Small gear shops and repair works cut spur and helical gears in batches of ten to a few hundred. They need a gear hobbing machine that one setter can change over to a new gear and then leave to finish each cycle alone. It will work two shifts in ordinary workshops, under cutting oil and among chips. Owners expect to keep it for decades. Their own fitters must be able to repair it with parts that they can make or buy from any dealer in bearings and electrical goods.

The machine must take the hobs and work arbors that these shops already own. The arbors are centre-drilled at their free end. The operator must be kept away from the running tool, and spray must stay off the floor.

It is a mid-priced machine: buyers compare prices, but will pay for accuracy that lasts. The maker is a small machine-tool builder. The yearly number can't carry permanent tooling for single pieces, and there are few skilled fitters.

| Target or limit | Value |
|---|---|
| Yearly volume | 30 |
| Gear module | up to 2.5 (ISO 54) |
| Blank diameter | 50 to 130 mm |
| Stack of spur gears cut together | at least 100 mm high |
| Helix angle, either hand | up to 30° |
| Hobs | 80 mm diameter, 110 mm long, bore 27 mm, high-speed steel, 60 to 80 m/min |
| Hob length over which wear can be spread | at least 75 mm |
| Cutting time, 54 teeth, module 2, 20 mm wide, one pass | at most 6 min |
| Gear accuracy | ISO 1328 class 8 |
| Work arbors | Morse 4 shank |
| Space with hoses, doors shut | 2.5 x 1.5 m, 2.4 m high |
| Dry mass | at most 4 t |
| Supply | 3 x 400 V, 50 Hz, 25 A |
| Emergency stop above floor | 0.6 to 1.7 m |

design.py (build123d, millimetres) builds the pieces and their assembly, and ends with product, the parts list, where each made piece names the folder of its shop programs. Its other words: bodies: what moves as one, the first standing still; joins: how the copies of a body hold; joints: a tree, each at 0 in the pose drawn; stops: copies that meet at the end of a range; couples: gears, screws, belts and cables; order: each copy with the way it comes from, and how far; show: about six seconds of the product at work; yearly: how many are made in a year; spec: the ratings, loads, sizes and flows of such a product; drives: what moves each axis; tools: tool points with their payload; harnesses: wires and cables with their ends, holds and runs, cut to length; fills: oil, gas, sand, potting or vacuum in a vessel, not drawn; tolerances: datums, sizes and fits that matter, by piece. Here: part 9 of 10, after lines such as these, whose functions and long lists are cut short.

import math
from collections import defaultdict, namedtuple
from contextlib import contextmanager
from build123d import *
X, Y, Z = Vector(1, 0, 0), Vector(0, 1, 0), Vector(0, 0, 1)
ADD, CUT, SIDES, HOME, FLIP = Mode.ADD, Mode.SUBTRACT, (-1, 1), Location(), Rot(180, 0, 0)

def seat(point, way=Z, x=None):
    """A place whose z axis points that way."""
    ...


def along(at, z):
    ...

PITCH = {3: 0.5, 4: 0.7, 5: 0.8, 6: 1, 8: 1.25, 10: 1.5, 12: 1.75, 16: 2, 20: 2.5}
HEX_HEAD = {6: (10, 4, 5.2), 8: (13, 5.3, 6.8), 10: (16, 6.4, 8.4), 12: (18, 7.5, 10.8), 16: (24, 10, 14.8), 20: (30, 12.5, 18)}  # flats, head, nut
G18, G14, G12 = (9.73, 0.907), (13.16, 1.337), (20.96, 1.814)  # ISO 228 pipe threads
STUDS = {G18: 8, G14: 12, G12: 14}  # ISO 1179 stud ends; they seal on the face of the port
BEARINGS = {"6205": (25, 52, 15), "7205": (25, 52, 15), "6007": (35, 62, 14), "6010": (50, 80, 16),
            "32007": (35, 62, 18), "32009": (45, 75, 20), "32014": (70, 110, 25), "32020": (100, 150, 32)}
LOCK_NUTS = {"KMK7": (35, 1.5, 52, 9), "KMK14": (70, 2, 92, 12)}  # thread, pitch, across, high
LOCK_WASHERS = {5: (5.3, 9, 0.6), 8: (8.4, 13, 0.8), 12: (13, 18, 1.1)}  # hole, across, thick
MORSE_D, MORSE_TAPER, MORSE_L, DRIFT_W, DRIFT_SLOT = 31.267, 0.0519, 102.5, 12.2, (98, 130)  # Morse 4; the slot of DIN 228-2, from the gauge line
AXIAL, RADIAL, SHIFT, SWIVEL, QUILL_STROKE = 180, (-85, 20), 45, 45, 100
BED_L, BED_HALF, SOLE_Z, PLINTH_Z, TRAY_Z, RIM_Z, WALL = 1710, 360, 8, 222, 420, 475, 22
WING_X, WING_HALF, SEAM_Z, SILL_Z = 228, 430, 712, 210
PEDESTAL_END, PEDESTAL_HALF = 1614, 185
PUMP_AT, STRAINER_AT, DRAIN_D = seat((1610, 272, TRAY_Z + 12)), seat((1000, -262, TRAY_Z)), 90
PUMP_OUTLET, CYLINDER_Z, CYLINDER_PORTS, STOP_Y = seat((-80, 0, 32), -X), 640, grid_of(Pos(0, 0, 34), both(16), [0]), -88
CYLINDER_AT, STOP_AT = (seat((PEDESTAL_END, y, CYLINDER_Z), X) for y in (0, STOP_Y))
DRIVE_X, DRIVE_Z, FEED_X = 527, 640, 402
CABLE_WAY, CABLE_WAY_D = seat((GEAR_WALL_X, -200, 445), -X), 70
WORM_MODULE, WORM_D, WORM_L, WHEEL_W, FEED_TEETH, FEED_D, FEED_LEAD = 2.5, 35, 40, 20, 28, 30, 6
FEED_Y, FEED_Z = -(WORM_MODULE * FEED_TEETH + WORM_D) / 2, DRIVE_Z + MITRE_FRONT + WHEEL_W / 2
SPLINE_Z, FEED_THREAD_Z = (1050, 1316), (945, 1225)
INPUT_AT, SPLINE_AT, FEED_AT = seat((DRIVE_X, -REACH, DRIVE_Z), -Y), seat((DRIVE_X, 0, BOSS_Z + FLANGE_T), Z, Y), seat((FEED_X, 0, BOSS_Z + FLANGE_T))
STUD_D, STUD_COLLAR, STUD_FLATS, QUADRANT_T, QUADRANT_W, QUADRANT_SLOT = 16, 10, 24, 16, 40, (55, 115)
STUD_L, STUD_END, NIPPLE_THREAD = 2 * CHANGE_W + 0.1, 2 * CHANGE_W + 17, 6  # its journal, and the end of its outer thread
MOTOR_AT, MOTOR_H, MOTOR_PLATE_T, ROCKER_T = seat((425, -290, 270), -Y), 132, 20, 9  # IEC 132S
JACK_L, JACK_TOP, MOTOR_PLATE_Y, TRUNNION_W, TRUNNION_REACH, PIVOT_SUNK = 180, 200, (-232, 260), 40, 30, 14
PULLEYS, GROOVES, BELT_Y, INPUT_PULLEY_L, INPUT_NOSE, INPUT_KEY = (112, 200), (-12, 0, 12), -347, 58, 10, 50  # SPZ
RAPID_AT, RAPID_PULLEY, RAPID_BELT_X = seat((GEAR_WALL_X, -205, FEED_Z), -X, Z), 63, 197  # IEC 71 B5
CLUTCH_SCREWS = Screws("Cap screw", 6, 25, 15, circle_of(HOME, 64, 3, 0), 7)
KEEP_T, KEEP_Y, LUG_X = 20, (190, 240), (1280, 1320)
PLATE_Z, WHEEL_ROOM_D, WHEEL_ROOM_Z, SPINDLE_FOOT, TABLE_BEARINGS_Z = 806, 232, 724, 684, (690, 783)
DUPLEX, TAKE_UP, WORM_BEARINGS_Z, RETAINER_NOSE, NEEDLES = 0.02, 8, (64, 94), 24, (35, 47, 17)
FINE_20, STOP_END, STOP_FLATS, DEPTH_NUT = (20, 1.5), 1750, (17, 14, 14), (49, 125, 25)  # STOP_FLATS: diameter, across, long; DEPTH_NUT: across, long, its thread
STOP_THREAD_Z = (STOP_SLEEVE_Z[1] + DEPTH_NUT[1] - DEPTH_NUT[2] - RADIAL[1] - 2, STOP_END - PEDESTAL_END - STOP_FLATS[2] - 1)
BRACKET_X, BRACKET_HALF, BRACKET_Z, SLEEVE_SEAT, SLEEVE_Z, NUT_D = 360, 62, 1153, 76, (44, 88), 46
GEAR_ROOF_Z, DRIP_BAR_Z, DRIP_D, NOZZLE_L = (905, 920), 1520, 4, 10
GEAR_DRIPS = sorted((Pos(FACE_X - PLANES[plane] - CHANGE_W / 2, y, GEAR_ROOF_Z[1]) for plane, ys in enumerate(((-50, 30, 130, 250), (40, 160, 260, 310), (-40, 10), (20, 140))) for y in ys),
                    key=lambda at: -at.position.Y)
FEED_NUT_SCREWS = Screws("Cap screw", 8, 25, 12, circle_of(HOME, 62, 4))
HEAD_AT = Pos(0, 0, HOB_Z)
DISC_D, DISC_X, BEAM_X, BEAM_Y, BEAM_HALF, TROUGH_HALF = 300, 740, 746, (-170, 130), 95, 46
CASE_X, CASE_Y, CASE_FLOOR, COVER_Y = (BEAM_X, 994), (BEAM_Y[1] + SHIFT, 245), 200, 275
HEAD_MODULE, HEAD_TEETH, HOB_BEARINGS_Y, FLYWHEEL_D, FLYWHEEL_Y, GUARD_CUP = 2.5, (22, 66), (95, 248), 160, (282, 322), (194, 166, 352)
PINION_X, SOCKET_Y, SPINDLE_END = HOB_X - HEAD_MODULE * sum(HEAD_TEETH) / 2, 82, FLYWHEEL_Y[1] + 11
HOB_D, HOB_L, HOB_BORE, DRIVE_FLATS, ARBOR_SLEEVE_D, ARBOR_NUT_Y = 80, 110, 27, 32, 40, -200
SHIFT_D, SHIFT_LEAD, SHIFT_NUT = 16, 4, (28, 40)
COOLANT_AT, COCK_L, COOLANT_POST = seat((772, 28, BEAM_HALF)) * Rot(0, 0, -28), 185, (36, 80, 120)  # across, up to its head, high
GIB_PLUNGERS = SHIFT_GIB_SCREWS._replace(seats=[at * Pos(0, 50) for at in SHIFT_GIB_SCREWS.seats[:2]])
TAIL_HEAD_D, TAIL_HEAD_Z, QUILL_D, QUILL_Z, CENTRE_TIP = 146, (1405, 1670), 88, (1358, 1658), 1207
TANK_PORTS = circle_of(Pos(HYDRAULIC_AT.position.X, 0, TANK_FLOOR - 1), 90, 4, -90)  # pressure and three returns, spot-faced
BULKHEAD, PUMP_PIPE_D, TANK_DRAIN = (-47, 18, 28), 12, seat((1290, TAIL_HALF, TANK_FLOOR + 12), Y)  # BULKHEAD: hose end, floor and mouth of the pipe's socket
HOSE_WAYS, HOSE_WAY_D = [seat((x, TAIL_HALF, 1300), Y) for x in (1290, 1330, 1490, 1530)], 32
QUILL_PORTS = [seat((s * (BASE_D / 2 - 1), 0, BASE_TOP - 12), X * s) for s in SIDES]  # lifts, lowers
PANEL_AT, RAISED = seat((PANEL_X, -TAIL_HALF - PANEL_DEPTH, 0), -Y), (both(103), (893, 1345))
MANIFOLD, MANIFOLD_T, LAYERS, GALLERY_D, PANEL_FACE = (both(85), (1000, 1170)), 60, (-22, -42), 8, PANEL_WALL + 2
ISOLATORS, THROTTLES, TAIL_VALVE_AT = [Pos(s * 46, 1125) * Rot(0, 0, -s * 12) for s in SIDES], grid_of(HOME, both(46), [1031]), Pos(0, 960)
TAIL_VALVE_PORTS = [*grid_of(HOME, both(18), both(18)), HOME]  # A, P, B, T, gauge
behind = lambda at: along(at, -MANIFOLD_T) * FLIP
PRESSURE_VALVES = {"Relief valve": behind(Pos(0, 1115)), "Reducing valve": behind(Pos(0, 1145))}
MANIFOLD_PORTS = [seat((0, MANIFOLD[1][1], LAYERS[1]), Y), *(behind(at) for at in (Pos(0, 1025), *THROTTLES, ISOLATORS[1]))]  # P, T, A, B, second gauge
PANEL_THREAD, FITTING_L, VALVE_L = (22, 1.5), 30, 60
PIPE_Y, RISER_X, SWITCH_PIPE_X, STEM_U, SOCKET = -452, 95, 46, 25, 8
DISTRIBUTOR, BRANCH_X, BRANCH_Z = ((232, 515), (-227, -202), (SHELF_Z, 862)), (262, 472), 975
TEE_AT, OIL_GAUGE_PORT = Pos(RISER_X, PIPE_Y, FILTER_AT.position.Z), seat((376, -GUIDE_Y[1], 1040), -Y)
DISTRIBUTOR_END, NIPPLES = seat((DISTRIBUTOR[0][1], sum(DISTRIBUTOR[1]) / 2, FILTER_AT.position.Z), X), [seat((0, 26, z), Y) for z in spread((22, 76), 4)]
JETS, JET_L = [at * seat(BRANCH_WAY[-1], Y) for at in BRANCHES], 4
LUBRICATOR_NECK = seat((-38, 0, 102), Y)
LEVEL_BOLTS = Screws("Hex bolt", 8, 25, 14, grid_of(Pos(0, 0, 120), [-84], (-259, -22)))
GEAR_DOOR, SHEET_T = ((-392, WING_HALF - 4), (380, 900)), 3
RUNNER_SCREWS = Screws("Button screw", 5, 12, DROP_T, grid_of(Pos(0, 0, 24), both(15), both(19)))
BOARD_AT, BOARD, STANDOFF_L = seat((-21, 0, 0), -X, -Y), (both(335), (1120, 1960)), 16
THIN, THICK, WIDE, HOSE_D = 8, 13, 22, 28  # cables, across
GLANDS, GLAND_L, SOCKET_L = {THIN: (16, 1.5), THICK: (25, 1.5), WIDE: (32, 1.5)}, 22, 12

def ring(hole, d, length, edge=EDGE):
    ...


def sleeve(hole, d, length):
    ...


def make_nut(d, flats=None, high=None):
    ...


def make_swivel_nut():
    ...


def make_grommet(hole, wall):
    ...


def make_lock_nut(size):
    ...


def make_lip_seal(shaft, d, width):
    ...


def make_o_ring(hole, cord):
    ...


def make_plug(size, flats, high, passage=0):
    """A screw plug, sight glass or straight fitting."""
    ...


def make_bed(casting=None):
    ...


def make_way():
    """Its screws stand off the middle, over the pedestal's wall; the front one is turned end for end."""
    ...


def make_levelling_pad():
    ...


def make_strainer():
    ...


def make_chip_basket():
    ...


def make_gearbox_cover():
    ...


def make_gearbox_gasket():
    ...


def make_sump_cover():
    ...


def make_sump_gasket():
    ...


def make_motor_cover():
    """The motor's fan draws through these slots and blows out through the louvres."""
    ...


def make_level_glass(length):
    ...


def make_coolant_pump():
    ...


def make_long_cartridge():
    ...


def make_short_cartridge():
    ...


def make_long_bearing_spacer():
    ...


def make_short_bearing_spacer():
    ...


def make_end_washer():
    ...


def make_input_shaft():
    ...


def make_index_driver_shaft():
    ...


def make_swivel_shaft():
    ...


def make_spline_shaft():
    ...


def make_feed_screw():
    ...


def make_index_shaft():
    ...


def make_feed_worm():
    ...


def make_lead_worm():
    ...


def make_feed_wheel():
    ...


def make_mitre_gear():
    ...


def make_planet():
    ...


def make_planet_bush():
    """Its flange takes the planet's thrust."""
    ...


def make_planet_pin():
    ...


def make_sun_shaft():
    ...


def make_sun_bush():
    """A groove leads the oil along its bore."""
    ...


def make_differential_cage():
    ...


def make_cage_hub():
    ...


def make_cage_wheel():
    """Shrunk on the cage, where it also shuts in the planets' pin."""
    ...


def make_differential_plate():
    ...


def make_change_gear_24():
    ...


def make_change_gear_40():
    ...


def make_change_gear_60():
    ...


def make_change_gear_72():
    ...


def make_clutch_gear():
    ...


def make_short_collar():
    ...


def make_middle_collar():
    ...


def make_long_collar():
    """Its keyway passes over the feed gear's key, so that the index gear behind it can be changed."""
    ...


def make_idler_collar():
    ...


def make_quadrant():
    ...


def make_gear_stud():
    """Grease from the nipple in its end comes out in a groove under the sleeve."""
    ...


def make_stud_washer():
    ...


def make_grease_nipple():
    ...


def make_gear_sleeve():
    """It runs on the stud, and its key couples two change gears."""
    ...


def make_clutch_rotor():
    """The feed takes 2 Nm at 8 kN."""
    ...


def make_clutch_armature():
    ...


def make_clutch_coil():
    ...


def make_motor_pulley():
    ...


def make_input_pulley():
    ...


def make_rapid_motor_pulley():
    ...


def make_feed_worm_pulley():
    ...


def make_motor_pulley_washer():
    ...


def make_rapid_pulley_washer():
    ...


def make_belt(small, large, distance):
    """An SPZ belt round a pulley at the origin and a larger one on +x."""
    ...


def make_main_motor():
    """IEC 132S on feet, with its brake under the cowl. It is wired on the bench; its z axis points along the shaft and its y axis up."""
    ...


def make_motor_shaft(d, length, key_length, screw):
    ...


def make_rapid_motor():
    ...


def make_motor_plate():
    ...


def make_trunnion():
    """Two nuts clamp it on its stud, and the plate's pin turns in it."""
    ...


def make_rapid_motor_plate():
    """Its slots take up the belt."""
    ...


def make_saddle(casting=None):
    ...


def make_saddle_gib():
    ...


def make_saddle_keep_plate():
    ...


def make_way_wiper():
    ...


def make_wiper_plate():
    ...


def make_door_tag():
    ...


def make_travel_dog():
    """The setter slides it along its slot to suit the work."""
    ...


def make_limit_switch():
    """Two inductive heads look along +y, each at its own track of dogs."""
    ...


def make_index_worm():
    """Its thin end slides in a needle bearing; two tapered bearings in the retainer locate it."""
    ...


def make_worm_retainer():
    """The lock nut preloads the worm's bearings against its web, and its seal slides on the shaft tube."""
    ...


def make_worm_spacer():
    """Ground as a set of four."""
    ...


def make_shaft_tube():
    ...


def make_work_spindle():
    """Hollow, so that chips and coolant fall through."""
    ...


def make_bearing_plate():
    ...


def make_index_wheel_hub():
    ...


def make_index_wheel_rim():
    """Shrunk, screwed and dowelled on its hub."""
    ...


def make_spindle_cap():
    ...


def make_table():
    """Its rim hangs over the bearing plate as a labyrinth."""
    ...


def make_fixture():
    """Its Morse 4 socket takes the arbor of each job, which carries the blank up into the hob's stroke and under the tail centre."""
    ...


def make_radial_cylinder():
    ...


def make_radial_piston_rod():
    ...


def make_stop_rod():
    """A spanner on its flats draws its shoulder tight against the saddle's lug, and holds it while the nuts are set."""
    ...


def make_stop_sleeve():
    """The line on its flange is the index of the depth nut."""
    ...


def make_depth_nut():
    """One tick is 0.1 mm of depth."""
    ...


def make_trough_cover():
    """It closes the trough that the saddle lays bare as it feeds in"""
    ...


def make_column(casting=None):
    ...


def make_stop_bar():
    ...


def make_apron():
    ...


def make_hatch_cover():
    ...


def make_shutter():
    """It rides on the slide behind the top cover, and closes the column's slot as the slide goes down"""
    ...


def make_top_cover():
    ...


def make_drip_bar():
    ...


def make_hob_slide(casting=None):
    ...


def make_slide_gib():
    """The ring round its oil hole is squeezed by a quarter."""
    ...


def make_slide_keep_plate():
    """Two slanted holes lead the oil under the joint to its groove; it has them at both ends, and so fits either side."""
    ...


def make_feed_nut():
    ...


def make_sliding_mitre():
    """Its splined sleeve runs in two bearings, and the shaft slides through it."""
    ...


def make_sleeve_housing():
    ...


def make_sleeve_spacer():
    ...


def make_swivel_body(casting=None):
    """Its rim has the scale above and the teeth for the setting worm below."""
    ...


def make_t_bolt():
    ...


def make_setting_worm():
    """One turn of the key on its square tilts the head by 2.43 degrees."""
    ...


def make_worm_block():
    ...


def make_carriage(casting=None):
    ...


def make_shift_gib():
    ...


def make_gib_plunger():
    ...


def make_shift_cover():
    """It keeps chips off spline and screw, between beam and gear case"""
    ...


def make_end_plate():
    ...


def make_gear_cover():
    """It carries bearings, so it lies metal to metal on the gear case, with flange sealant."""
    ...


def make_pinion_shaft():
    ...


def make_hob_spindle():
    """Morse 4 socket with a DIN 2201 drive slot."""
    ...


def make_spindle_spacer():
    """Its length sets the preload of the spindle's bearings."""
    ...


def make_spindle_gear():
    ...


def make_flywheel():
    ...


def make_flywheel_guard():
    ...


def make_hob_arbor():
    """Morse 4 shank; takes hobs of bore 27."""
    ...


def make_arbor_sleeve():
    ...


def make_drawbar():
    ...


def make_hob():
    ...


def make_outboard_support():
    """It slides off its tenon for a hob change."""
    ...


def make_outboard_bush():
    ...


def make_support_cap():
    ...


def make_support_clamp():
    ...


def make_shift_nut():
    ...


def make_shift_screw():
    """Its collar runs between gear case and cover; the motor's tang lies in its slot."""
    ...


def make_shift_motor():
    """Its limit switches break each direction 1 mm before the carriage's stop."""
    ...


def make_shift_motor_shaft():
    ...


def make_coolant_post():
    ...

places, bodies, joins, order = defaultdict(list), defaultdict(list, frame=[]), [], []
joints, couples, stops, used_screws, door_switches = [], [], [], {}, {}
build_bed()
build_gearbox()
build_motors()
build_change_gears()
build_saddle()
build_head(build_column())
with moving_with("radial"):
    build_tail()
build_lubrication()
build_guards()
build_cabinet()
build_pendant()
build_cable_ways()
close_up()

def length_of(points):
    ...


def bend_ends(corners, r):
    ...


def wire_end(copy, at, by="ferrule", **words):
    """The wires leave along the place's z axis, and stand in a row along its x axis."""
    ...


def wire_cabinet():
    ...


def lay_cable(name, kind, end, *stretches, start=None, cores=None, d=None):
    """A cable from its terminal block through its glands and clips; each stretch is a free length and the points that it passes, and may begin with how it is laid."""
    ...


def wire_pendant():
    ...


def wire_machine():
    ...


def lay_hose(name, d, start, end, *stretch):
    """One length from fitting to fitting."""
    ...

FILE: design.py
def lay_hoses():
    mouth = lambda copy, at, length=0, **words: wire_end(copy, along(at, length), "fitting", **words)
    lay_cable("coolant hose", "black PVC hose 28x19", mouth("Coolant cock-1", HEAD_AT * COOLANT_AT, COOLANT_POST[2] + COCK_L),
              (275, (1460, 295, 490), (1400, 365, 488)), (750, (1100, 385, 440), (830, 395, 440), (715, 395, 520)), (1000, (690, 440, 800), (330, 470, 1000), (250, 400, 1280)),
              (1780, (262, 395, 1700), (420, 335, 2000), (760, 190, 2080), (920, 85, 1960), (837, 35, 1771)), start=mouth("Coolant pump-1", PUMP_AT * PUMP_OUTLET))
    # Hydraulics: pump to manifold and back, infeed valve to the saddle's cylinder, reduced pressure through the hand valve to the quill
    carriers = ["Cylinder base-1"] * len(QUILL_PORTS) + ["Manifold-1"] * len(MANIFOLD_PORTS)
    under, over, pressure, outlet, infeed, retract, gauge = (
        mouth(carrier, at, FITTING_L, drawn=f"Hose fitting-{k}") for k, (carrier, at) in enumerate(zip(carriers, places["Hose fitting"]), 1))
    pump, spill, tank, sump = (mouth("Tail column-1", at * FLIP, -BULKHEAD[0], drawn=f"Bulkhead union-{k}") for k, at in enumerate(TANK_PORTS, 1))
    relieved, reduced = (mouth(f"{name}-1", PANEL_AT * at, VALVE_L) for name, at in PRESSURE_VALVES.items())
    lift, supply, lower, drain, tapping = (mouth("Tail valve-1", PANEL_AT * behind(TAIL_VALVE_AT * at)) for at in TAIL_VALVE_PORTS)
    for name, start, end, length in (("pressure hose", pump, pressure, 250), ("return hose", outlet, tank, 440), ("relief hose", relieved, spill, 330), ("drain hose", drain, sump, 465),
                                     ("quill supply hose", reduced, supply, 275), ("gauge hose", gauge, tapping, 265)):
        lay_hose(name, 12, start, end, length)
    through = lambda way: (along(way, -40).position, along(way, 25).position)
    for name, start, way, end, length in zip(("quill up hose", "quill down hose"), (lift, lower), HOSE_WAYS, (under, over), (1500, 1335)):
        lay_hose(name, 12, start, end, length, *through(way), way.position + (-60, 70, 300), end["at"] + end["out"] * 50 + Y * 110)
    for name, start, way, port in zip(("infeed hose", "retract hose"), (infeed, retract), HOSE_WAYS[2:], CYLINDER_PORTS):
        lay_hose(name, 12, start, mouth("Radial cylinder-1", CYLINDER_AT * port), 1410, *through(way), way.position + (90, 80, -320), (1710, 80 + 2 * port.position.X, 750))
    # Oil from the metering points to the guides, the ways, the outboard bearing and the head
    to_saddle, to_slide, to_support, to_head = (mouth(f"Oil fitting-{k}", at, 16) for k, at in enumerate(places["Oil fitting"], 1))
    outlets = [mouth("Oil branch-1", DISTRIBUTOR_END * at) for at in NIPPLES]
    lay_hose("guide oil hose", 8, outlets[0], to_slide, 640, (542, -225, 1010), (570, -270, 1250), (650, -280, 1365))
    lay_hose("bearing oil hose", 8, outlets[1], to_support, 850, (590, -240, 970), (790, -270, 1080), (820, -220, 1380), (900, -150, 1380))
    lay_hose("head oil hose", 8, outlets[2], to_head, 885, (590, -235, 990), (690, -255, 1150), (735, -240, 1360), (745, -170, 1450), (765, -78, 1420))
    lay_cable("way oil hose", "black hose 8x4", to_saddle, (400, (615, -240, 930), (700, -290, 830), (705, -285, 715)), (470, (720, 0, 712)), (920, (720, 310, 700), (1050, 310, 560), (1370, 320, 690)), start=outlets[3])


def lay_oil_tubes():
    """Inside the column, from the metering jets to the drip nozzles and the gauge"""
    gauge = along(OIL_GAUGE_PORT, -8) * FLIP
    nozzles = [(f"Drip nozzle-{k}", along(at, NOZZLE_L)) for k, at in enumerate(places["Drip nozzle"], 1)]
    targets = [*nozzles[:len(GEAR_DRIPS)], ("Gauge elbow-1", gauge), *nozzles[len(GEAR_DRIPS):]]
    for k, (jet, (copy, target)) in enumerate(zip(JETS, targets)):
        start, end, level = along(jet, JET_L).position, target.position, BRANCH_Z + 5 * (len(GEAR_DRIPS) - 1 - k)
        if k < len(GEAR_DRIPS):
            way = [(start.X, -114, BRANCH_Z), (WING_X, -85, level), (end.X, end.Y, level)]  # short, to stay clear of the slide's bracket
        elif k > len(GEAR_DRIPS):
            way = [(start.X, -105, BRANCH_Z), (start.X, -126, 1050), (start.X, -126, DRIP_BAR_Z + 50), end + Z * 50]
        else:
            way = [(start.X, -112, BRANCH_Z), (start.X - 10, -112, end.Z), (end.X, -112, end.Z)]
        points = [start, *bend_ends([start, *map(Vector, way), end], 14), end]
        lay_hose(f"oil tube {k + 1}", DRIP_D, wire_end(f"Metering jet-{k + 1}", along(jet, JET_L), "fitting"), wire_end(copy, target, "fitting"),
                 round(length_of(points)), *points[1:-1])


wire_cabinet()
wire_pendant()
wire_machine()
lay_hoses()
lay_oil_tubes()

# -------------------- pieces
IRON, STEEL, SHEET, C45, ALLOY, CASE = "cast iron", "mild steel S235", "steel DC01", "steel C45", "alloy steel 42CrMo4", "case-hardening steel 16MnCr5"
BED_IRON, BRONZE, CAST_ALU, NBR = "cast iron GJL-300", "bronze CuSn12", "aluminium A356", "rubber NBR"
GREY, BLUE_GREY, ORANGE, CREAM, WHITE = "#8b9593 paint", "#868e95 paint", "#ee7a2c paint", "#efe9d0 paint", "#ececec paint"
BRIGHT, DARK, ZINC, RUBBER, BLACK = "steel", "blackened steel", "zinc steel", "black rubber", "black plastic"
BEARING_KINDS = {"6": "BEARING", "7": "angular contact ball bearing", "3": "tapered roller bearing"}
STANDARDS = {"Cap screw": "ISO4762", "Button screw": "ISO7380", "Hex bolt": "ISO4017", "Set screw": "ISO4026"}


def made(material, finish, *threads):
    return {"material": material, "finish": finish, **({"threads": list(threads)} if threads else {})}


def bought(name, finish=None, *threads, **words):
    return {"bought": name, **({"finish": finish} if finish else {}), **({"threads": list(threads)} if threads else {}), **words}


def plastic(name, finish, *threads, **words):
    return bought(name, finish, *threads, material="PA6", **words)


def male(size, start, end, at=HOME):
    d, pitch = size if isinstance(size, tuple) else (size, PITCH[size])
    return {"male": True, "d": d, "pitch": pitch, "from": tuple(along(at, start).position), "to": tuple(along(at, end).position)}


def female(size, start, end, at=HOME):
    return {**male(size, start, end, at), "male": False}


def stud_end(size):
    return male(size, 0, -STUDS[size])


BEZEL_THREAD = male(PANEL_THREAD, 0, -18)
PIECES = {
    "Bed": made(BED_IRON, GREY),
    "Way": made(CASE, BRIGHT),
    "Levelling pad": made(C45, DARK),
    "Strainer": made(SHEET, ZINC),
    "Gearbox cover": made(STEEL, GREY),
    "Gearbox gasket": made(NBR, RUBBER),
    "Sump cover": made(STEEL, GREY),
    "Sump gasket": made(NBR, RUBBER),
    "Motor cover": made(SHEET, GREY),
    "Long cartridge": made(IRON, BRIGHT),
    "Short cartridge": made(IRON, BRIGHT),
    "Long bearing spacer": made(C45, BRIGHT),
    "Short bearing spacer": made(C45, BRIGHT),
    "End washer": made(C45, DARK),
    "Input shaft": made(ALLOY, BRIGHT),
    "Index driver shaft": made(ALLOY, BRIGHT),
    "Swivel shaft": made(ALLOY, BRIGHT),
    "Spline shaft": made(ALLOY, BRIGHT),
    "Index shaft": made(ALLOY, BRIGHT),
    "Feed screw": made(ALLOY, BRIGHT, male((FEED_D, FEED_LEAD), *(z - FEED_AT.position.Z for z in FEED_THREAD_Z))),
    "Feed worm": made(CASE, BRIGHT),
    "Lead worm": made(CASE, BRIGHT),
    "Feed wheel": made(BRONZE, "bronze"),
    "Mitre gear": made(CASE, BRIGHT),
    "Planet": made(CASE, BRIGHT),
    "Planet pin": made(CASE, BRIGHT),
    "Sun shaft": made(ALLOY, BRIGHT),
    "Sun bush": made(BRONZE, "bronze"),
    "Differential cage": made(C45, BRIGHT),
    "Cage hub": made(C45, BRIGHT),
    "Cage wheel": made(BRONZE, "bronze"),
    "Differential plate": made(IRON, BRIGHT),
    "Change gear 24": made(CASE, BRIGHT),
    "Change gear 40": made(CASE, BRIGHT),
    "Change gear 60": made(CASE, BRIGHT),
    "Change gear 72": made(CASE, BRIGHT),
    "Clutch gear": made(CASE, BRIGHT),
    "Short collar": made(C45, DARK),
    "Middle collar": made(C45, DARK),
    "Long collar": made(C45, DARK),
    "Idler collar": made(C45, BRIGHT),
    "Quadrant": made(C45, DARK),
    "Gear stud": made(CASE, BRIGHT, male(12, -STUD_COLLAR - QUADRANT_T - 14, -STUD_COLLAR - 4), male(12, STUD_END, STUD_L + 2.5)),
    "Stud washer": made(C45, DARK),
    "Gear sleeve": made(BRONZE, "bronze"),
    "Motor pulley": made(IRON, DARK),
    "Input pulley": made(IRON, DARK),
    "Rapid motor pulley": made(IRON, DARK),
    "Feed worm pulley": made(IRON, DARK),
    "Motor pulley washer": made(C45, DARK),
    "Rapid pulley washer": made(C45, DARK),
    "Motor plate": made(STEEL, GREY),
    "Trunnion": made(STEEL, DARK),
    "Rapid motor plate": made(STEEL, DARK),
    "Main motor": bought("motor IEC 132S B3 400 V 5.5 kW 1450 rpm with spring brake 40 Nm on its terminals, and 2 m lead", GREY, grams=76000),
    "Main motor shaft": bought("motor IEC 132S B3 400 V 5.5 kW 1450 rpm with spring brake 40 Nm on its terminals, and 2 m lead", BRIGHT, female(12, 80, 50)),
    "Rapid motor": bought("motor IEC 71 B5 400 V 0.55 kW 2800 rpm with spring brake 5 Nm, coil 24 V", GREY, grams=9300),
    "Rapid motor shaft": bought("motor IEC 71 B5 400 V 0.55 kW 2800 rpm with spring brake 5 Nm, coil 24 V", BRIGHT, female(5, 30, 17.5)),
    "Main belt": bought("V-belt SPZ 1262", RUBBER, material="rubber CR"),
    "Rapid belt": bought("V-belt SPZ 500", RUBBER, material="rubber CR"),
    "Clutch rotor": bought("electromagnetic friction clutch 24 V 20 W, slips at 4 Nm", BRIGHT),
    "Clutch armature": bought("electromagnetic friction clutch 24 V 20 W, slips at 4 Nm", BRIGHT, *(female(6, 44, 32, at) for at in CLUTCH_SCREWS.seats)),
    "Clutch coil": bought("electromagnetic friction clutch 24 V 20 W, slips at 4 Nm", DARK),
    "Clutch pin": bought("ISO2338 8x100"),
    "Planet bush": bought("wrapped bronze flange bush 20x23x17", "bronze", material="phosphor bronze"),
    "Coolant pump": bought("immersion coolant pump 400 V 0.18 kW 40 l/min", GREY, grams=7000),
    "Chip basket": bought("wire mesh basket 154 x 104 x 130 with rim and handle", ZINC),
    "Sump level glass": bought("oil level gauge 96", "#6a5848 plastic", material="PA6"),
    "Oil filler": bought("filler and breather plug G1/2", "brass", stud_end(G12)),
    "Oil sight glass": bought("oil sight glass G1/2", BLACK, stud_end(G12)),
    "Drain plug": bought("screw plug G1/2", ZINC, stud_end(G12)),
    "Jack stud": bought(f"ROD M16x{JACK_L}"),
    "Swivel nut M16": bought("hexagon nut M16 with captive ball-seat washer", DARK, female(16, ROCKER_T, ROCKER_T + HEX_HEAD[16][2])),
    "Lock washer 5": bought("serrated safety washer S5", DARK),
    "Lock washer 8": bought("serrated safety washer S8", DARK),
    "Lock washer 12": bought("serrated safety washer S12", DARK),
    "O-ring 74": bought("ORING 74.5x3"),
    "Nut M12": bought("ISO4032 M12"),
    "Grease nipple": bought("funnel grease nipple DIN 3405 M6", ZINC, male(NIPPLE_THREAD, 0, -5.5)),
    "Cable grommet": bought("rubber bush 70 x 22", RUBBER, material=NBR),
    "Shaft seal 32": bought("shaft seal 32x47x7", RUBBER, material=NBR),
    "Saddle": made(BED_IRON, GREY),
    "Saddle gib": made(IRON, BRIGHT),
    "Saddle keep plate": made(IRON, BRIGHT),
    "Way wiper": made(NBR, RUBBER),
    "Wiper plate": made(SHEET, ZINC),
    "Door tag": plastic("coded transponder 30 x 14 x 16, to be screwed on", BLACK),
    "Travel dog": made(STEEL, DARK),
    "Index worm": made(CASE, BRIGHT, male(LOCK_NUTS["KMK7"][:2], WORM_BEARINGS_Z[1] + 28, WORM_BEARINGS_Z[1] + 18)),
    "Worm retainer": made(IRON, BRIGHT),
    "Worm spacer": made(C45, BRIGHT),
    "Shaft tube": made(STEEL, BRIGHT),
    "Work spindle": made(CASE, BRIGHT, male(LOCK_NUTS["KMK14"][:2], SPINDLE_FOOT - 8, TABLE_BEARINGS_Z[0])),
    "Bearing plate": made(IRON, BRIGHT),
    "Index wheel hub": made(IRON, BRIGHT),
    "Index wheel rim": made(BRONZE, "bronze"),
    "Spindle cap": made(IRON, BRIGHT),
    "Table": made(C45, DARK),
    "Fixture": made(CASE, BRIGHT),
    "Stop rod": made(C45, BRIGHT, male(FINE_20, LUG_X[1] - PEDESTAL_END - 25, LUG_X[1] - PEDESTAL_END - 3), male(FINE_20, *STOP_THREAD_Z)),
    "Depth nut": made(C45, BRIGHT, female(FINE_20, DEPTH_NUT[1] - DEPTH_NUT[2], DEPTH_NUT[1])),
    "Stop sleeve": made(C45, BRIGHT),
    "Trough cover": made(SHEET, ZINC),
    "Radial cylinder": bought("hydraulic cylinder 50/28 x 125, rear flange", DARK, grams=5500),
    "Radial piston rod": bought("hydraulic cylinder 50/28 x 125, rear flange", "chrome", male(FINE_20, LUG_X[1] - PEDESTAL_END - 25, LUG_X[1] - PEDESTAL_END), grams=1700),
    "Limit switch": bought("inductive multiple limit switch 24 V, 2 tracks", DARK, grams=350),
    "Lock nut KMK14": bought("lock nut KMK14 with locking insert", DARK, female(LOCK_NUTS["KMK14"][:2], 0, 12)),
    "Thin nut M20": bought("ISO4035 M20x1.5"),
    "Nut M10": bought("ISO4032 M10"),
    "O-ring 160": bought("ORING 160x5"),
    "Needle bearing": bought("needle roller bearing RNA4906, 35x47x17", BRIGHT),
    "Shaft seal 40": bought("shaft seal 40x63x8", RUBBER, material=NBR),
    "Shaft seal 65": bought("shaft seal 65x85x10", RUBBER, material=NBR),
    "Oil fitting": bought("straight tube fitting G1/8", "brass", stud_end(G18)),
    "Column": made(BED_IRON, GREY),
    "Stop bar": made(C45, DARK),
    "Apron": made(SHEET, GREY),
    "Shutter": made(SHEET, GREY),
    "Hatch cover": made(SHEET, GREY),
    "Top cover": made(SHEET, GREY),
    "Drip bar": made(SHEET, GREY),
    "Hob slide": made(BED_IRON, GREY),
    "Slide gib": made(IRON, BRIGHT),
    "Slide keep plate": made(IRON, BRIGHT),
    "Feed nut": made(BRONZE, "bronze", female((FEED_D, FEED_LEAD), -48, FEED_NUT_SCREWS.grip)),
    "Sliding mitre": made(CASE, BRIGHT, male(LOCK_NUTS["KMK7"][:2], SLEEVE_Z[1], SLEEVE_Z[1] + 10)),
    "Sleeve housing": made(IRON, BRIGHT),
    "Sleeve spacer": made(C45, BRIGHT),
    "Lock nut KMK7": bought("lock nut KMK7 with locking insert", DARK, female(LOCK_NUTS["KMK7"][:2], 0, 9)),
    "Swivel body": made(BED_IRON, GREY, female(12, 0, -18, COOLANT_AT)),
    "Setting worm": made(C45, BRIGHT),
    "Worm block": made(IRON, DARK),
    "Carriage": made(BED_IRON, GREY),
    "Shift gib": made(IRON, BRIGHT),
    "End plate": made(STEEL, GREY),
    "Shift cover": made(SHEET, GREY),
    "Gear cover": made(IRON, GREY),
    "Pinion shaft": made(CASE, BRIGHT),
    "Hob spindle": made(CASE, BRIGHT, male(LOCK_NUTS["KMK7"][:2], FLYWHEEL_Y[1], SPINDLE_END)),
    "Spindle spacer": made(C45, BRIGHT),
    "Spindle gear": made(CASE, BRIGHT),
    "Flywheel": made(C45, BRIGHT),
    "Flywheel guard": made("aluminium 6061-T6", GREY),
    "Hob arbor": made(CASE, BRIGHT, male(FINE_20, ARBOR_NUT_Y - 26, ARBOR_NUT_Y + 1), female(16, SOCKET_Y + MORSE_L, SOCKET_Y + MORSE_L - 30)),
    "Arbor sleeve": made(CASE, BRIGHT),
    "Drawbar": made(ALLOY, DARK, male(16, SOCKET_Y + MORSE_L - 24, SOCKET_Y + MORSE_L + 10)),
    "Outboard support": made(IRON, GREY),
    "Outboard bush": made(BRONZE, "bronze"),
    "Support cap": made(C45, BRIGHT),
    "Support clamp": made(C45, BRIGHT),
    "Shift nut": made(BRONZE, "bronze", female((SHIFT_D, SHIFT_LEAD), -SHIFT_NUT[1], 0)),
    "Shift screw": made(ALLOY, BRIGHT, male((SHIFT_D, SHIFT_LEAD), BEAM_Y[1] - SHIFT_NUT[1] - SHIFT, CASE_Y[0] + 1)),
    "Coolant post": made(STEEL, ZINC, male(12, -16, -3)),
    "Hob": bought("hob module 2.5, 80 x 110 x 27, HSS, right-hand", BRIGHT),
    "Shift motor": bought("planetary gear motor 24 V 30 W 15 rpm 10 Nm with rotary limit switches", DARK, grams=1100),
    "Gib plunger": bought("disc-spring plunger M8, 2 kN", DARK, male(8, GIB_PLUNGERS.grip, GIB_PLUNGERS.grip - GIB_PLUNGERS.length)),
    "Shift motor shaft": bought("planetary gear motor 24 V 30 W 15 rpm 10 Nm with rotary limit switches", BRIGHT),
    "T-bolt": bought("T-slot bolt DIN 787 M12x14", DARK, male(12, 10, 41)),
    "Nut M8": bought("ISO4032 M8"),
    "Arbor nut": bought("ISO4032 M20x1.5"),
    "Dowel 10x28": bought("ISO2338 10x28"),
    "Shaft seal 25": bought("shaft seal 25x52x7", RUBBER, material=NBR),
    "Shaft seal 55": bought("shaft seal 55x75x7", RUBBER, material=NBR),
    "Coolant cock": bought("ball cock G1/2 with hose tail", "nickel", stud_end(G12), material="brass"),
    "Hose socket": plastic("jointed coolant hose 1/2", "#f07f2a plastic", male(G14, -14, -14 - STUDS[G14])),
    "Jointed hose": plastic("jointed coolant hose 1/2", "#1558b8 plastic"),
    "Nozzle": plastic("jointed coolant hose 1/2", "#f07f2a plastic"),
    "Tail column": made(BED_IRON, GREY),
    "Tank cover": made(STEEL, GREY),
    "Tank gasket": made(NBR, RUBBER),
    "Tail cover": made(SHEET, GREY),
    "Door strip": made(SHEET, GREY),
    "Tail shield": made(SHEET, GREY),
    "Loader rail": made(C45, BRIGHT),
    "Loader key": made(C45, DARK),
    "Quill": made(CASE, BRIGHT, female(FINE_20, QUILL_Z[1], QUILL_Z[1] - 28)),
    "Tail piston": made(C45, BRIGHT, male(FINE_20, QUILL_Z[1] - 25, QUILL_Z[1] - 3)),
    "Cylinder base": made(IRON, GREY),
    "Cylinder barrel": made(C45, GREY),
    "Cylinder cap": made(C45, GREY),
    "Valve cover": made(CAST_ALU, GREY),
    "Valve plate": made("aluminium 5052-H32", WHITE),
    "Manifold": made(STEEL, DARK),
    "Live centre": bought("live centre Morse 4", BRIGHT),
    "Hydraulic pump": bought("pressure-compensated vane pump 5 cm3, 0 to 7 l/min at 40 bar, with bell housing, coupling, strainer and pipe 12x1.5", "aluminium", grams=7000),
    "Hydraulic motor": bought("motor IEC 90 B5 400 V 1.5 kW 1420 rpm", GREY, grams=17000),
    "Tank level glass": bought("oil level gauge 190", "#8a3d22 plastic", material="PA6"),
    "Throttle valve": bought("throttle and check cartridge G1/2 with captive seal and knob", "nickel", stud_end(G12)),
    "Gauge isolator": bought("gauge isolator cartridge G1/2 with captive seal, banjo outlet with swivel nut G1/4", DARK, stud_end(G12), female(G14, 44, 31, seat((0, 0, 30), Y))),
    "Gauge": bought("pressure gauge 63", "chrome", stud_end(G14), grams=150),
    "Gauge dial": bought("pressure gauge 63", CREAM),
    "Tail valve": bought("rotary 4/3 valve with pilot check and hose nipples, panel mounting M22x1.5", DARK, male(PANEL_THREAD, 0, PANEL_FACE + 10)),
    "Valve lever": bought("detent lever head for rotary valve", "nickel", female(PANEL_THREAD, PANEL_FACE, PANEL_FACE + 11)),
    "Infeed valve": bought("solenoid valve 4/3 NG6 24 V 30 W, spring-centred with P shut, twin plug", DARK, grams=2000),
    "Relief valve": bought("relief valve G1/2, 50 bar", ZINC, stud_end(G12)),
    "Reducing valve": bought("reducing valve G1/2, 20 bar", ZINC, stud_end(G12)),
    "Hose fitting": bought("hose fitting G1/4 with captive seal", ZINC, stud_end(G14)),
    "Bulkhead union": bought("bulkhead union G1/2 with captive seal, cutting ring 12 and hose nipple", ZINC, stud_end(G12)),
    "Gallery plug": bought("screw plug G1/8", ZINC, stud_end(G18)),
    "Expander plug": bought("ball expander plug 5", BRIGHT),
    "Hose grommet": bought("rubber bush 32 x 18", RUBBER, material=NBR),
    "O-ring 6": bought("ORING 6x2"),
    "O-ring 28": bought("ORING 27.5x3"),
    "O-ring 57": bought("ORING 57.5x3"),
    "O-ring 65": bought("ORING 65x3"),
    "Oil main": made(STEEL, BRIGHT),
    "Switch pipe": made(STEEL, BRIGHT),
    "Oil pipe": made(STEEL, BRIGHT),
    "Riser pipe": made(STEEL, BRIGHT),
    "Oil distributor": made(STEEL, BRIGHT),
    "Pipe bar": made(SHEET, ZINC),
    "Lubricator": bought("central lubrication unit 3 l, 400 V 0.09 kW, 3 bar", GREY, female(G12, 0, -10, LUBRICATOR_NECK), *(female(8, 0, -13, at) for at in LEVEL_BOLTS.seats), grams=6500),
    "Lubricator cap": plastic("filler neck G1/2 with cap", "#e2432a plastic", male(G12, 0, -8)),
    "Lubricator gauge": plastic("oil level gauge 237", BLACK),
    "Lubricator glass": plastic("oil level gauge 237", "#d9842a plastic"),
    "Oil filter": bought("edge filter G1/8 with cleaning handle", GREY, female(G18, 0, -9, seat((-45, 0, -WING_HALF - PIPE_Y), -X)), grams=1400),
    "Pressure switch": bought("oil pressure switch 24 V, 1 to 6 bar", GREY, grams=700),
    "Metering jet": bought("oil metering jet 0.05 ml/min for tube 4", "brass", material="brass"),
    "Drip nozzle": bought("press-in drip nozzle 4 with push-in collet for tube 4", "brass", material="brass"),
    "Pipe union": bought("compression union G1/8 for tube 8", ZINC, stud_end(G18)),
    "Pipe tee": bought("compression tee G1/8 for tube 8", ZINC, male(G18, 20, 28, seat((0, 0, 0), X))),
    "Gauge elbow": bought("elbow G1/8 to G1/4", ZINC, stud_end(G18), female(G14, 0, -13, seat((0, 14, 28), Y))),
    "Oil branch": bought("metering block G1/8 with four hose nipples", "brass", stud_end(G18)),
    "Pulley door": made(CAST_ALU, GREY),
    "Louvre cover": made(CAST_ALU, GREY),
    "Gear door": made(SHEET, GREY),
    "Front splash guard": made(SHEET, GREY),
    "Guard post": made(SHEET, GREY),
    "Rear splash guard": made(SHEET, GREY),
    "Drip strip": made(STEEL, GREY),
    "Sill strip": made("aluminium 6061-T6", "aluminium"),
    "Drip lip": made(SHEET, GREY),
    "Drop door": made("aluminium 5052-H32", GREY),
    "Rear screen": made("PC", "clear"),
    "Side pane": made("PC", "clear"),
    "Partition": made(SHEET, GREY),
    "Rail backing": made(STEEL, GREY),
    "Tag bar": made(STEEL, ORANGE),
    "Stop block": made(STEEL, BRIGHT),
    "Guard": made(SHEET, ORANGE),
    "Window": made("PC", "clear"),
    "Guard rail": made(STEEL, ORANGE),
    "Rail end": made(SHEET, ORANGE),
    "Rail foot": made(STEEL, ORANGE),
    "Rail stay": made(STEEL, ORANGE),
    "Guard handle": bought("weld-on bow handle 130", BRIGHT),
    "Guard roller": bought("double-flanged track roller 56 on its stud", ZINC, female(8, 0, -15), grams=450),
    "Hinge frame leaf": bought("corner hinge 60, opens 120 degrees", ZINC),
    "Hinge door leaf": bought("corner hinge 60, opens 120 degrees", BRIGHT),
    "Hinge pin": bought("ISO2338 6x60"),
    "Latch body": bought("quarter-turn latch", "chrome", male(PANEL_THREAD, 0, -16)),
    "Latch spindle": bought("quarter-turn latch", "chrome", female(6, -SHEET_T - WALL, 12 - SHEET_T - WALL)),
    "Latch knob": bought("quarter-turn latch", BLACK, female(6, BED_HALF - WING_HALF - 8, BED_HALF - WING_HALF + 4)),
    "Cranked latch tongue": bought("latch tongue 45, cranked 18", ZINC),
    "Long latch tongue": bought("latch tongue 70", ZINC),
    "Stop nut M5": bought("flanged nylon-insert nut M5 DIN 6926", ZINC, female(5, 0, 7)),
    "Clinch nut M5": bought("CLINCH M5"),
    "Panel nut": bought("panel nut M22x1.5", ZINC, female(PANEL_THREAD, 0, 5)),
    "Work lamp": bought("machine lamp 24 V 20 W", ORANGE, grams=1100),
    "Lamp glass": bought("machine lamp 24 V 20 W", "#f3ecd0 plastic", material="glass"),
    "Door switch": plastic("transponder-coded safety switch 24 V, two contacts", BLACK),
    "Switch head": plastic("transponder-coded safety switch 24 V, two contacts", "#e0402e plastic"),
    "Read head": plastic("transponder-coded safety switch 24 V, two contacts", BLACK),
    "Switch tag": plastic("coded transponder 20 x 8 x 4, to be bonded", BLACK),
    "Drop rail": bought("linear guide 15 x 508 with end stop, two flange blocks and friction brake 50 N", BRIGHT),
    "Runner": bought("linear guide 15 x 508 with end stop, two flange blocks and friction brake 50 N", DARK, *(female(5, 0, -11, at) for at in RUNNER_SCREWS.seats), grams=180),
    "Cabinet shell": made(SHEET, BLUE_GREY),
    "Cabinet floor": made(SHEET, BLUE_GREY),
    "Cabinet roof": made(SHEET, BLUE_GREY),
    "Cabinet door": made(SHEET, BLUE_GREY),
    "Instrument frame": made(SHEET, CREAM),
    "Instrument panel": made(SHEET, CREAM),
    "Tie bar": made(STEEL, CREAM),
    "Mounting plate": made("galvanised steel DX51D", ZINC),
    "Pendant arm": made(STEEL, GREY),
    "Pendant collar": made(STEEL, GREY),
    "Pendant box": made(CAST_ALU, GREY),
    "Pendant lid": made("aluminium 5083", GREY),
    "Beam": made(STEEL, GREY),
    "Beam flange": made(STEEL, GREY),
    "Beam end": made(STEEL, GREY),
    "Beam stiffener": made(STEEL, ZINC),
    "Beam extension": made(STEEL, "#5a4f4c paint"),
    "Beam strap": made(STEEL, GREY),
    "Junction box": made(SHEET, GREY),
    "Junction box side": made(SHEET, GREY),
    "Junction box lid": made(SHEET, GREY),
    "Door seal": bought("self-adhesive EPDM sponge strip 10 x 3", RUBBER, material="foam"),
    "Junction box seal": bought("self-adhesive EPDM sponge strip 10 x 6", RUBBER, material="foam"),
    "Weld standoff": bought("weld standoff M6x16", BRIGHT, female(6, STANDOFF_L, 0)),
    "Earth post": bought("earthing post M6x16 with serrated foot", ZINC, male(6, 0, -10), female(6, STANDOFF_L, 5)),
    "Weld socket": bought("weld socket M25x1.5", GREY, female(GLANDS[THICK], 0, -SOCKET_L), material=STEEL),
    "DIN rail": bought("DIN rail 35 x 7.5", ZINC),
    "Short DIN rail": bought("DIN rail 35 x 7.5, short", ZINC),
    "Wiring duct": plastic("wiring duct 40 x 60 x 560", "grey plastic"),
    "Riser duct": plastic("wiring duct 40 x 60 x 800", "grey plastic"),
    "Duct cover": plastic("clip-on duct cover 40 x 560", "grey plastic"),
    "Riser duct cover": plastic("clip-on duct cover 40 x 800", "grey plastic"),
    "Motor breaker": plastic("motor circuit breaker 400 V with overload release", "light grey plastic", grams=300),
    "Circuit breaker": plastic("circuit breaker 400 V, 2 poles, 2 A", "light grey plastic", grams=220),
    "Power supply": plastic("power supply 230 V to 24 V 6 A, short-circuit proof", "light grey plastic", grams=700),
    "Contactor": plastic("contactor 400 V 17 A, coil 24 V, with mirror contacts", "dark grey plastic", grams=380),
    "Safety relay": plastic("two-channel safety relay 24 V 6 A with cross-fault detection and feedback loop", "yellow plastic", grams=350),
    "Control relay": plastic("control relay 24 V with socket", "dark grey plastic", grams=90),
    "Terminal block": plastic("terminal blocks 4 mm2, 7 ways", "grey plastic", grams=70),
    "Terminal strip": plastic("terminal blocks 2.5 mm2, 26 ways", "grey plastic", grams=210),
    "Earth bar": bought("earth bar 6 mm2, 12 ways, for DIN rail", "brass", grams=160),
    "Transformer": bought("control transformer 400 V to 230 V 250 VA", DARK, grams=4200),
    "Gland M16": bought("cable gland M16x1.5", "nickel", male(GLANDS[THIN], 0, -9)),
    "Gland M25": bought("cable gland M25x1.5", "nickel", male(GLANDS[THICK], 0, -9)),
    "Gland M32": bought("conduit gland M32x1.5", "nickel", male(GLANDS[WIDE], 0, -9)),
    "Gland nut M16": bought("gland lock nut M16x1.5", "nickel", female(GLANDS[THIN], 0, 4)),
    "Gland nut M25": bought("gland lock nut M25x1.5", "nickel", female(GLANDS[THICK], 0, 4)),
    "Clip 8": bought("P-clip 8", ZINC),
    "Clip 13": bought("P-clip 13", ZINC),
    "Clip 28": bought("P-clip 28", ZINC),

    "Bezel": bought("operator body 22 mm with front ring", "chrome", BEZEL_THREAD, grams=25),
    "Red lamp": plastic("pilot lamp 22 mm 24 V", "#7d1a24 plastic"),
    "Amber lamp": plastic("pilot lamp 22 mm 24 V", "#9a7420 plastic"),
    "Blue lamp": plastic("pilot lamp 22 mm 24 V", "#1c3f5e plastic"),
    "Green lamp": plastic("pilot lamp 22 mm 24 V", "#14555a plastic"),
    "White lamp": plastic("pilot lamp 22 mm 24 V", "#e9e6dc plastic"),
    "Steel button": bought("push button 22 mm", "nickel", grams=5),
    "Green button": plastic("push button 22 mm", "#6fa84a plastic"),
    "Red button": plastic("push button 22 mm", "#c4605c plastic"),
    "Selector": plastic("selector switch 22 mm", BLACK),
    "Emergency stop": plastic("emergency stop button 22 mm, two contacts", "#c4524e plastic"),
    "Cam switch": plastic("reversing cam switch 400 V 20 A", "#dcc48a plastic", BEZEL_THREAD),
    "Main switch bezel": plastic("main switch 400 V 32 A, lockable", "#e9dfb8 plastic", BEZEL_THREAD),
    "Main switch": plastic("main switch 400 V 32 A, lockable", "#7e2a3c plastic"),
    "Contact block": plastic("contact or lamp block 22 mm", BLACK, female(PANEL_THREAD, 0, -18), grams=30),
    "Switch block": plastic("cam contact block 400 V 32 A", BLACK, female(PANEL_THREAD, 0, -18), grams=180),
    "Blank": plastic("blanking plug 22 mm", "#8b9593 plastic", male(PANEL_THREAD, 0, -14)),
    "Lock": bought("key lock 22 mm", "chrome", male(PANEL_THREAD, 0, -14)),
    "Lamp switch": bought("latching push switch M12 24 V 3 A", "chrome", male((12, 1), 0, -10)),
    "Timer": plastic("dial timer 96 x 96 24 V", "#55504a plastic"),
    "Timer dial": plastic("dial timer 96 x 96 24 V", "#ebe3cc plastic"),
    "Counter": plastic("piece counter 24 V", BLACK),
    "Timer clip": plastic("panel mounting clip 92 x 92", BLACK),
    "Counter clip": plastic("panel mounting clip 45 x 22", BLACK),
    "Valve terminal": plastic("terminal block 3 ways with feet", "grey plastic"),
    "Tail socket": bought("heavy-duty connector 400 V 16 A, 4 poles", "#3a6a88 paint", male(GLANDS[THICK], 0, -12), grams=120),
    "Tail plug": bought("heavy-duty connector 400 V 16 A, 4 poles", "#3a6a88 paint", grams=220),
    **{name: bought(f"{STANDARDS[kind]} M{d}x{length}") for name, (kind, d, length) in used_screws.items()},
    **{name: bought(f"parallel key DIN 6885 {name.split()[1]}", BRIGHT) for name in places if name.startswith("Key ")},
    **{f"Bearing {number} {race}": bought(f"{BEARING_KINDS[number[0]]} {number}", BRIGHT) for number in BEARINGS for race in ("inner", "outer")},
}
for piece, words in PIECES.items():
    if "bought" not in words:
        words["folder"] = piece.lower().replace(" ", "_")


def copies(name, shape):
    return [at * shape for at in places[name]]


def plain(value):
    """Vectors as lists of numbers."""
    if isinstance(value, dict):
        return {key: plain(v) for key, v in value.items()}
    if isinstance(value, (list, tuple, Vector)):
        return [plain(v) for v in value]
    return round(value, 6) + 0 if isinstance(value, float) else value


if __name__ == "__main__":
    assembly = Compound(children=[
        *copies("Bed", make_bed()),  # Bed
        *copies("Way", make_way()),  # Way
        *copies("Levelling pad", make_levelling_pad()),  # Levelling pad
        *copies("Strainer", make_strainer()),  # Strainer
        *copies("Gearbox cover", make_gearbox_cover()),  # Gearbox cover
        *copies("Gearbox gasket", make_gearbox_gasket()),  # Gearbox gasket
        *copies("Sump cover", make_sump_cover()),  # Sump cover
        *copies("Sump gasket", make_sump_gasket()),  # Sump gasket
        *copies("Motor cover", make_motor_cover()),  # Motor cover
        *copies("Long cartridge", make_long_cartridge()),  # Long cartridge
        *copies("Short cartridge", make_short_cartridge()),  # Short cartridge
        *copies("Long bearing spacer", make_long_bearing_spacer()),  # Long bearing spacer
        *copies("Short bearing spacer", make_short_bearing_spacer()),  # Short bearing spacer
        *copies("End washer", make_end_washer()),  # End washer
        *copies("Input shaft", make_input_shaft()),  # Input shaft
        *copies("Index driver shaft", make_index_driver_shaft()),  # Index driver shaft
        *copies("Swivel shaft", make_swivel_shaft()),  # Swivel shaft
        *copies("Spline shaft", make_spline_shaft()),  # Spline shaft
        *copies("Index shaft", make_index_shaft()),  # Index shaft
        *copies("Feed screw", make_feed_screw()),  # Feed screw
        *copies("Feed worm", make_feed_worm()),  # Feed worm
        *copies("Lead worm", make_lead_worm()),  # Lead worm
        *copies("Feed wheel", make_feed_wheel()),  # Feed wheel
        *copies("Mitre gear", make_mitre_gear()),  # Mitre gear
        *copies("Planet", make_planet()),  # Planet
        *copies("Planet pin", make_planet_pin()),  # Planet pin
        *copies("Sun shaft", make_sun_shaft()),  # Sun shaft
        *copies("Sun bush", make_sun_bush()),  # Sun bush
        *copies("Differential cage", make_differential_cage()),  # Differential cage
        *copies("Cage hub", make_cage_hub()),  # Cage hub
        *copies("Cage wheel", make_cage_wheel()),  # Cage wheel
        *copies("Differential plate", make_differential_plate()),  # Differential plate
        *copies("Change gear 24", make_change_gear_24()),  # Change gear 24
        *copies("Change gear 40", make_change_gear_40()),  # Change gear 40
        *copies("Change gear 60", make_change_gear_60()),  # Change gear 60
        *copies("Change gear 72", make_change_gear_72()),  # Change gear 72
        *copies("Clutch gear", make_clutch_gear()),  # Clutch gear
        *copies("Short collar", make_short_collar()),  # Short collar
        *copies("Middle collar", make_middle_collar()),  # Middle collar
        *copies("Long collar", make_long_collar()),  # Long collar
        *copies("Idler collar", make_idler_collar()),  # Idler collar
        *copies("Quadrant", make_quadrant()),  # Quadrant
        *copies("Gear stud", make_gear_stud()),  # Gear stud
        *copies("Stud washer", make_stud_washer()),  # Stud washer
        *copies("Gear sleeve", make_gear_sleeve()),  # Gear sleeve
        *copies("Motor pulley", make_motor_pulley()),  # Motor pulley
        *copies("Input pulley", make_input_pulley()),  # Input pulley
        *copies("Rapid motor pulley", make_rapid_motor_pulley()),  # Rapid motor pulley
        *copies("Feed worm pulley", make_feed_worm_pulley()),  # Feed worm pulley
        *copies("Motor pulley washer", make_motor_pulley_washer()),  # Motor pulley washer
        *copies("Rapid pulley washer", make_rapid_pulley_washer()),  # Rapid pulley washer
        *copies("Motor plate", make_motor_plate()),  # Motor plate
        *copies("Trunnion", make_trunnion()),  # Trunnion
        *copies("Rapid motor plate", make_rapid_motor_plate()),  # Rapid motor plate
        *copies("Main motor", make_main_motor()),  # Main motor
        *copies("Main motor shaft", make_motor_shaft(38, 80, 63, 12)),  # Main motor shaft
        *copies("Rapid motor", make_rapid_motor()),  # Rapid motor
        *copies("Rapid motor shaft", make_motor_shaft(14, 30, 20, 5)),  # Rapid motor shaft
        *copies("Main belt", make_belt(*PULLEYS, math.hypot(DRIVE_X - MOTOR_AT.position.X, DRIVE_Z - MOTOR_AT.position.Z))),  # Main belt
        *copies("Rapid belt", make_belt(RAPID_PULLEY, RAPID_PULLEY, FEED_Y - RAPID_AT.position.Y)),  # Rapid belt
        *copies("Clutch rotor", make_clutch_rotor()),  # Clutch rotor
        *copies("Clutch armature", make_clutch_armature()),  # Clutch armature
        *copies("Clutch coil", make_clutch_coil()),  # Clutch coil
        *copies("Clutch pin", ring(0, 8, 100, 0.8)),  # Clutch pin
        *copies("Planet bush", make_planet_bush()),  # Planet bush
        *copies("Coolant pump", make_coolant_pump()),  # Coolant pump
        *copies("Chip basket", make_chip_basket()),  # Chip basket
        *copies("Sump level glass", make_level_glass(96)),  # Sump level glass
        *copies("Oil filler", make_plug(G12, 27, 22)),  # Oil filler
        *copies("Oil sight glass", make_plug(G12, 34, 8, 14)),  # Oil sight glass
        *copies("Drain plug", make_plug(G12, 27, 7)),  # Drain plug
        *copies("Jack stud", sleeve(0, 16, -JACK_L)),  # Jack stud
        *copies("Swivel nut M16", make_swivel_nut()),  # Swivel nut M16
        *copies("Lock washer 5", sleeve(*LOCK_WASHERS[5])),  # Lock washer 5
        *copies("Lock washer 8", sleeve(*LOCK_WASHERS[8])),  # Lock washer 8
        *copies("Lock washer 12", sleeve(*LOCK_WASHERS[12])),  # Lock washer 12
        *copies("O-ring 74", make_o_ring(74.5, 3)),  # O-ring 74
        *copies("Nut M12", make_nut(12)),  # Nut M12
        *copies("Grease nipple", make_grease_nipple()),  # Grease nipple
        *copies("Cable grommet", make_grommet(CABLE_WAY_D, WALL)),  # Cable grommet
        *copies("Shaft seal 32", make_lip_seal(32, 47, 7)),  # Shaft seal 32
        *copies("Saddle", make_saddle()),  # Saddle
        *copies("Saddle gib", make_saddle_gib()),  # Saddle gib
        *copies("Saddle keep plate", make_saddle_keep_plate()),  # Saddle keep plate
        *copies("Way wiper", make_way_wiper()),  # Way wiper
        *copies("Wiper plate", make_wiper_plate()),  # Wiper plate
        *copies("Door tag", make_door_tag()),  # Door tag
        *copies("Travel dog", make_travel_dog()),  # Travel dog
        *copies("Index worm", make_index_worm()),  # Index worm
        *copies("Worm retainer", make_worm_retainer()),  # Worm retainer
        *copies("Worm spacer", make_worm_spacer()),  # Worm spacer
        *copies("Shaft tube", make_shaft_tube()),  # Shaft tube
        *copies("Work spindle", make_work_spindle()),  # Work spindle
        *copies("Bearing plate", make_bearing_plate()),  # Bearing plate
        *copies("Index wheel hub", make_index_wheel_hub()),  # Index wheel hub
        *copies("Index wheel rim", make_index_wheel_rim()),  # Index wheel rim
        *copies("Spindle cap", make_spindle_cap()),  # Spindle cap
        *copies("Table", make_table()),  # Table
        *copies("Fixture", make_fixture()),  # Fixture
        *copies("Stop rod", make_stop_rod()),  # Stop rod
        *copies("Depth nut", make_depth_nut()),  # Depth nut
        *copies("Stop sleeve", make_stop_sleeve()),  # Stop sleeve
        *copies("Trough cover", make_trough_cover()),  # Trough cover
        *copies("Radial cylinder", make_radial_cylinder()),  # Radial cylinder
        *copies("Radial piston rod", make_radial_piston_rod()),  # Radial piston rod
        *copies("Limit switch", make_limit_switch()),  # Limit switch
        *copies("Lock nut KMK14", make_lock_nut("KMK14")),  # Lock nut KMK14
        *copies("Thin nut M20", make_nut(20, high=10)),  # Thin nut M20
        *copies("Nut M10", make_nut(10)),  # Nut M10
        *copies("O-ring 160", make_o_ring(160, 5)),  # O-ring 160
        *copies("Needle bearing", sleeve(NEEDLES[0] + 0.03, *NEEDLES[1:])),  # Needle bearing
        *copies("Shaft seal 40", make_lip_seal(40, 63, 8)),  # Shaft seal 40
        *copies("Shaft seal 65", make_lip_seal(65, 85, 10)),  # Shaft seal 65
        *copies("Oil fitting", make_plug(G18, 12, 16, 4)),  # Oil fitting
        *copies("Column", make_column()),  # Column
        *copies("Stop bar", make_stop_bar()),  # Stop bar
        *copies("Apron", make_apron()),  # Apron
        *copies("Shutter", make_shutter()),  # Shutter
        *copies("Hatch cover", make_hatch_cover()),  # Hatch cover
        *copies("Top cover", make_top_cover()),  # Top cover
        *copies("Drip bar", make_drip_bar()),  # Drip bar
        *copies("Hob slide", make_hob_slide()),  # Hob slide
        *copies("Slide gib", make_slide_gib()),  # Slide gib
        *copies("Slide keep plate", make_slide_keep_plate()),  # Slide keep plate
        *copies("Feed nut", make_feed_nut()),  # Feed nut
        *copies("Sliding mitre", make_sliding_mitre()),  # Sliding mitre
        *copies("Sleeve housing", make_sleeve_housing()),  # Sleeve housing
        *copies("Sleeve spacer", make_sleeve_spacer()),  # Sleeve spacer
        *copies("Lock nut KMK7", make_lock_nut("KMK7")),  # Lock nut KMK7
        *copies("Swivel body", make_swivel_body()),  # Swivel body
        *copies("Setting worm", make_setting_worm()),  # Setting worm
        *copies("Worm block", make_worm_block()),  # Worm block
        *copies("Carriage", make_carriage()),  # Carriage
        *copies("Shift gib", make_shift_gib()),  # Shift gib
        *copies("End plate", make_end_plate()),  # End plate
        *copies("Shift cover", make_shift_cover()),  # Shift cover
        *copies("Gear cover", make_gear_cover()),  # Gear cover
        *copies("Pinion shaft", make_pinion_shaft()),  # Pinion shaft
        *copies("Hob spindle", make_hob_spindle()),  # Hob spindle
        *copies("Spindle spacer", make_spindle_spacer()),  # Spindle spacer
        *copies("Spindle gear", make_spindle_gear()),  # Spindle gear
        *copies("Flywheel", make_flywheel()),  # Flywheel
        *copies("Flywheel guard", make_flywheel_guard()),  # Flywheel guard
        *copies("Hob arbor", make_hob_arbor()),  # Hob arbor
        *copies("Arbor sleeve", make_arbor_sleeve()),  # Arbor sleeve
        *copies("Drawbar", make_drawbar()),  # Drawbar
        *copies("Outboard support", make_outboard_support()),  # Outboard support
        *copies("Outboard bush", make_outboard_bush()),  # Outboard bush
        *copies("Support cap", make_support_cap()),  # Support cap
        *copies("Support clamp", make_support_clamp()),  # Support clamp
        *copies("Shift nut", make_shift_nut()),  # Shift nut
        *copies("Shift screw", make_shift_screw()),  # Shift screw
        *copies("Coolant post", make_coolant_post()),  # Coolant post
        *copies("Hob", make_hob()),  # Hob
        *copies("Shift motor", make_shift_motor()),  # Shift motor
        *copies("Gib plunger", make_gib_plunger()),  # Gib plunger
        *copies("Shift motor shaft", make_shift_motor_shaft()),  # Shift motor shaft
        *copies("T-bolt", make_t_bolt()),  # T-bolt
        *copies("Nut M8", make_nut(8)),  # Nut M8
        *copies("Arbor nut", make_nut(20)),  # Arbor nut
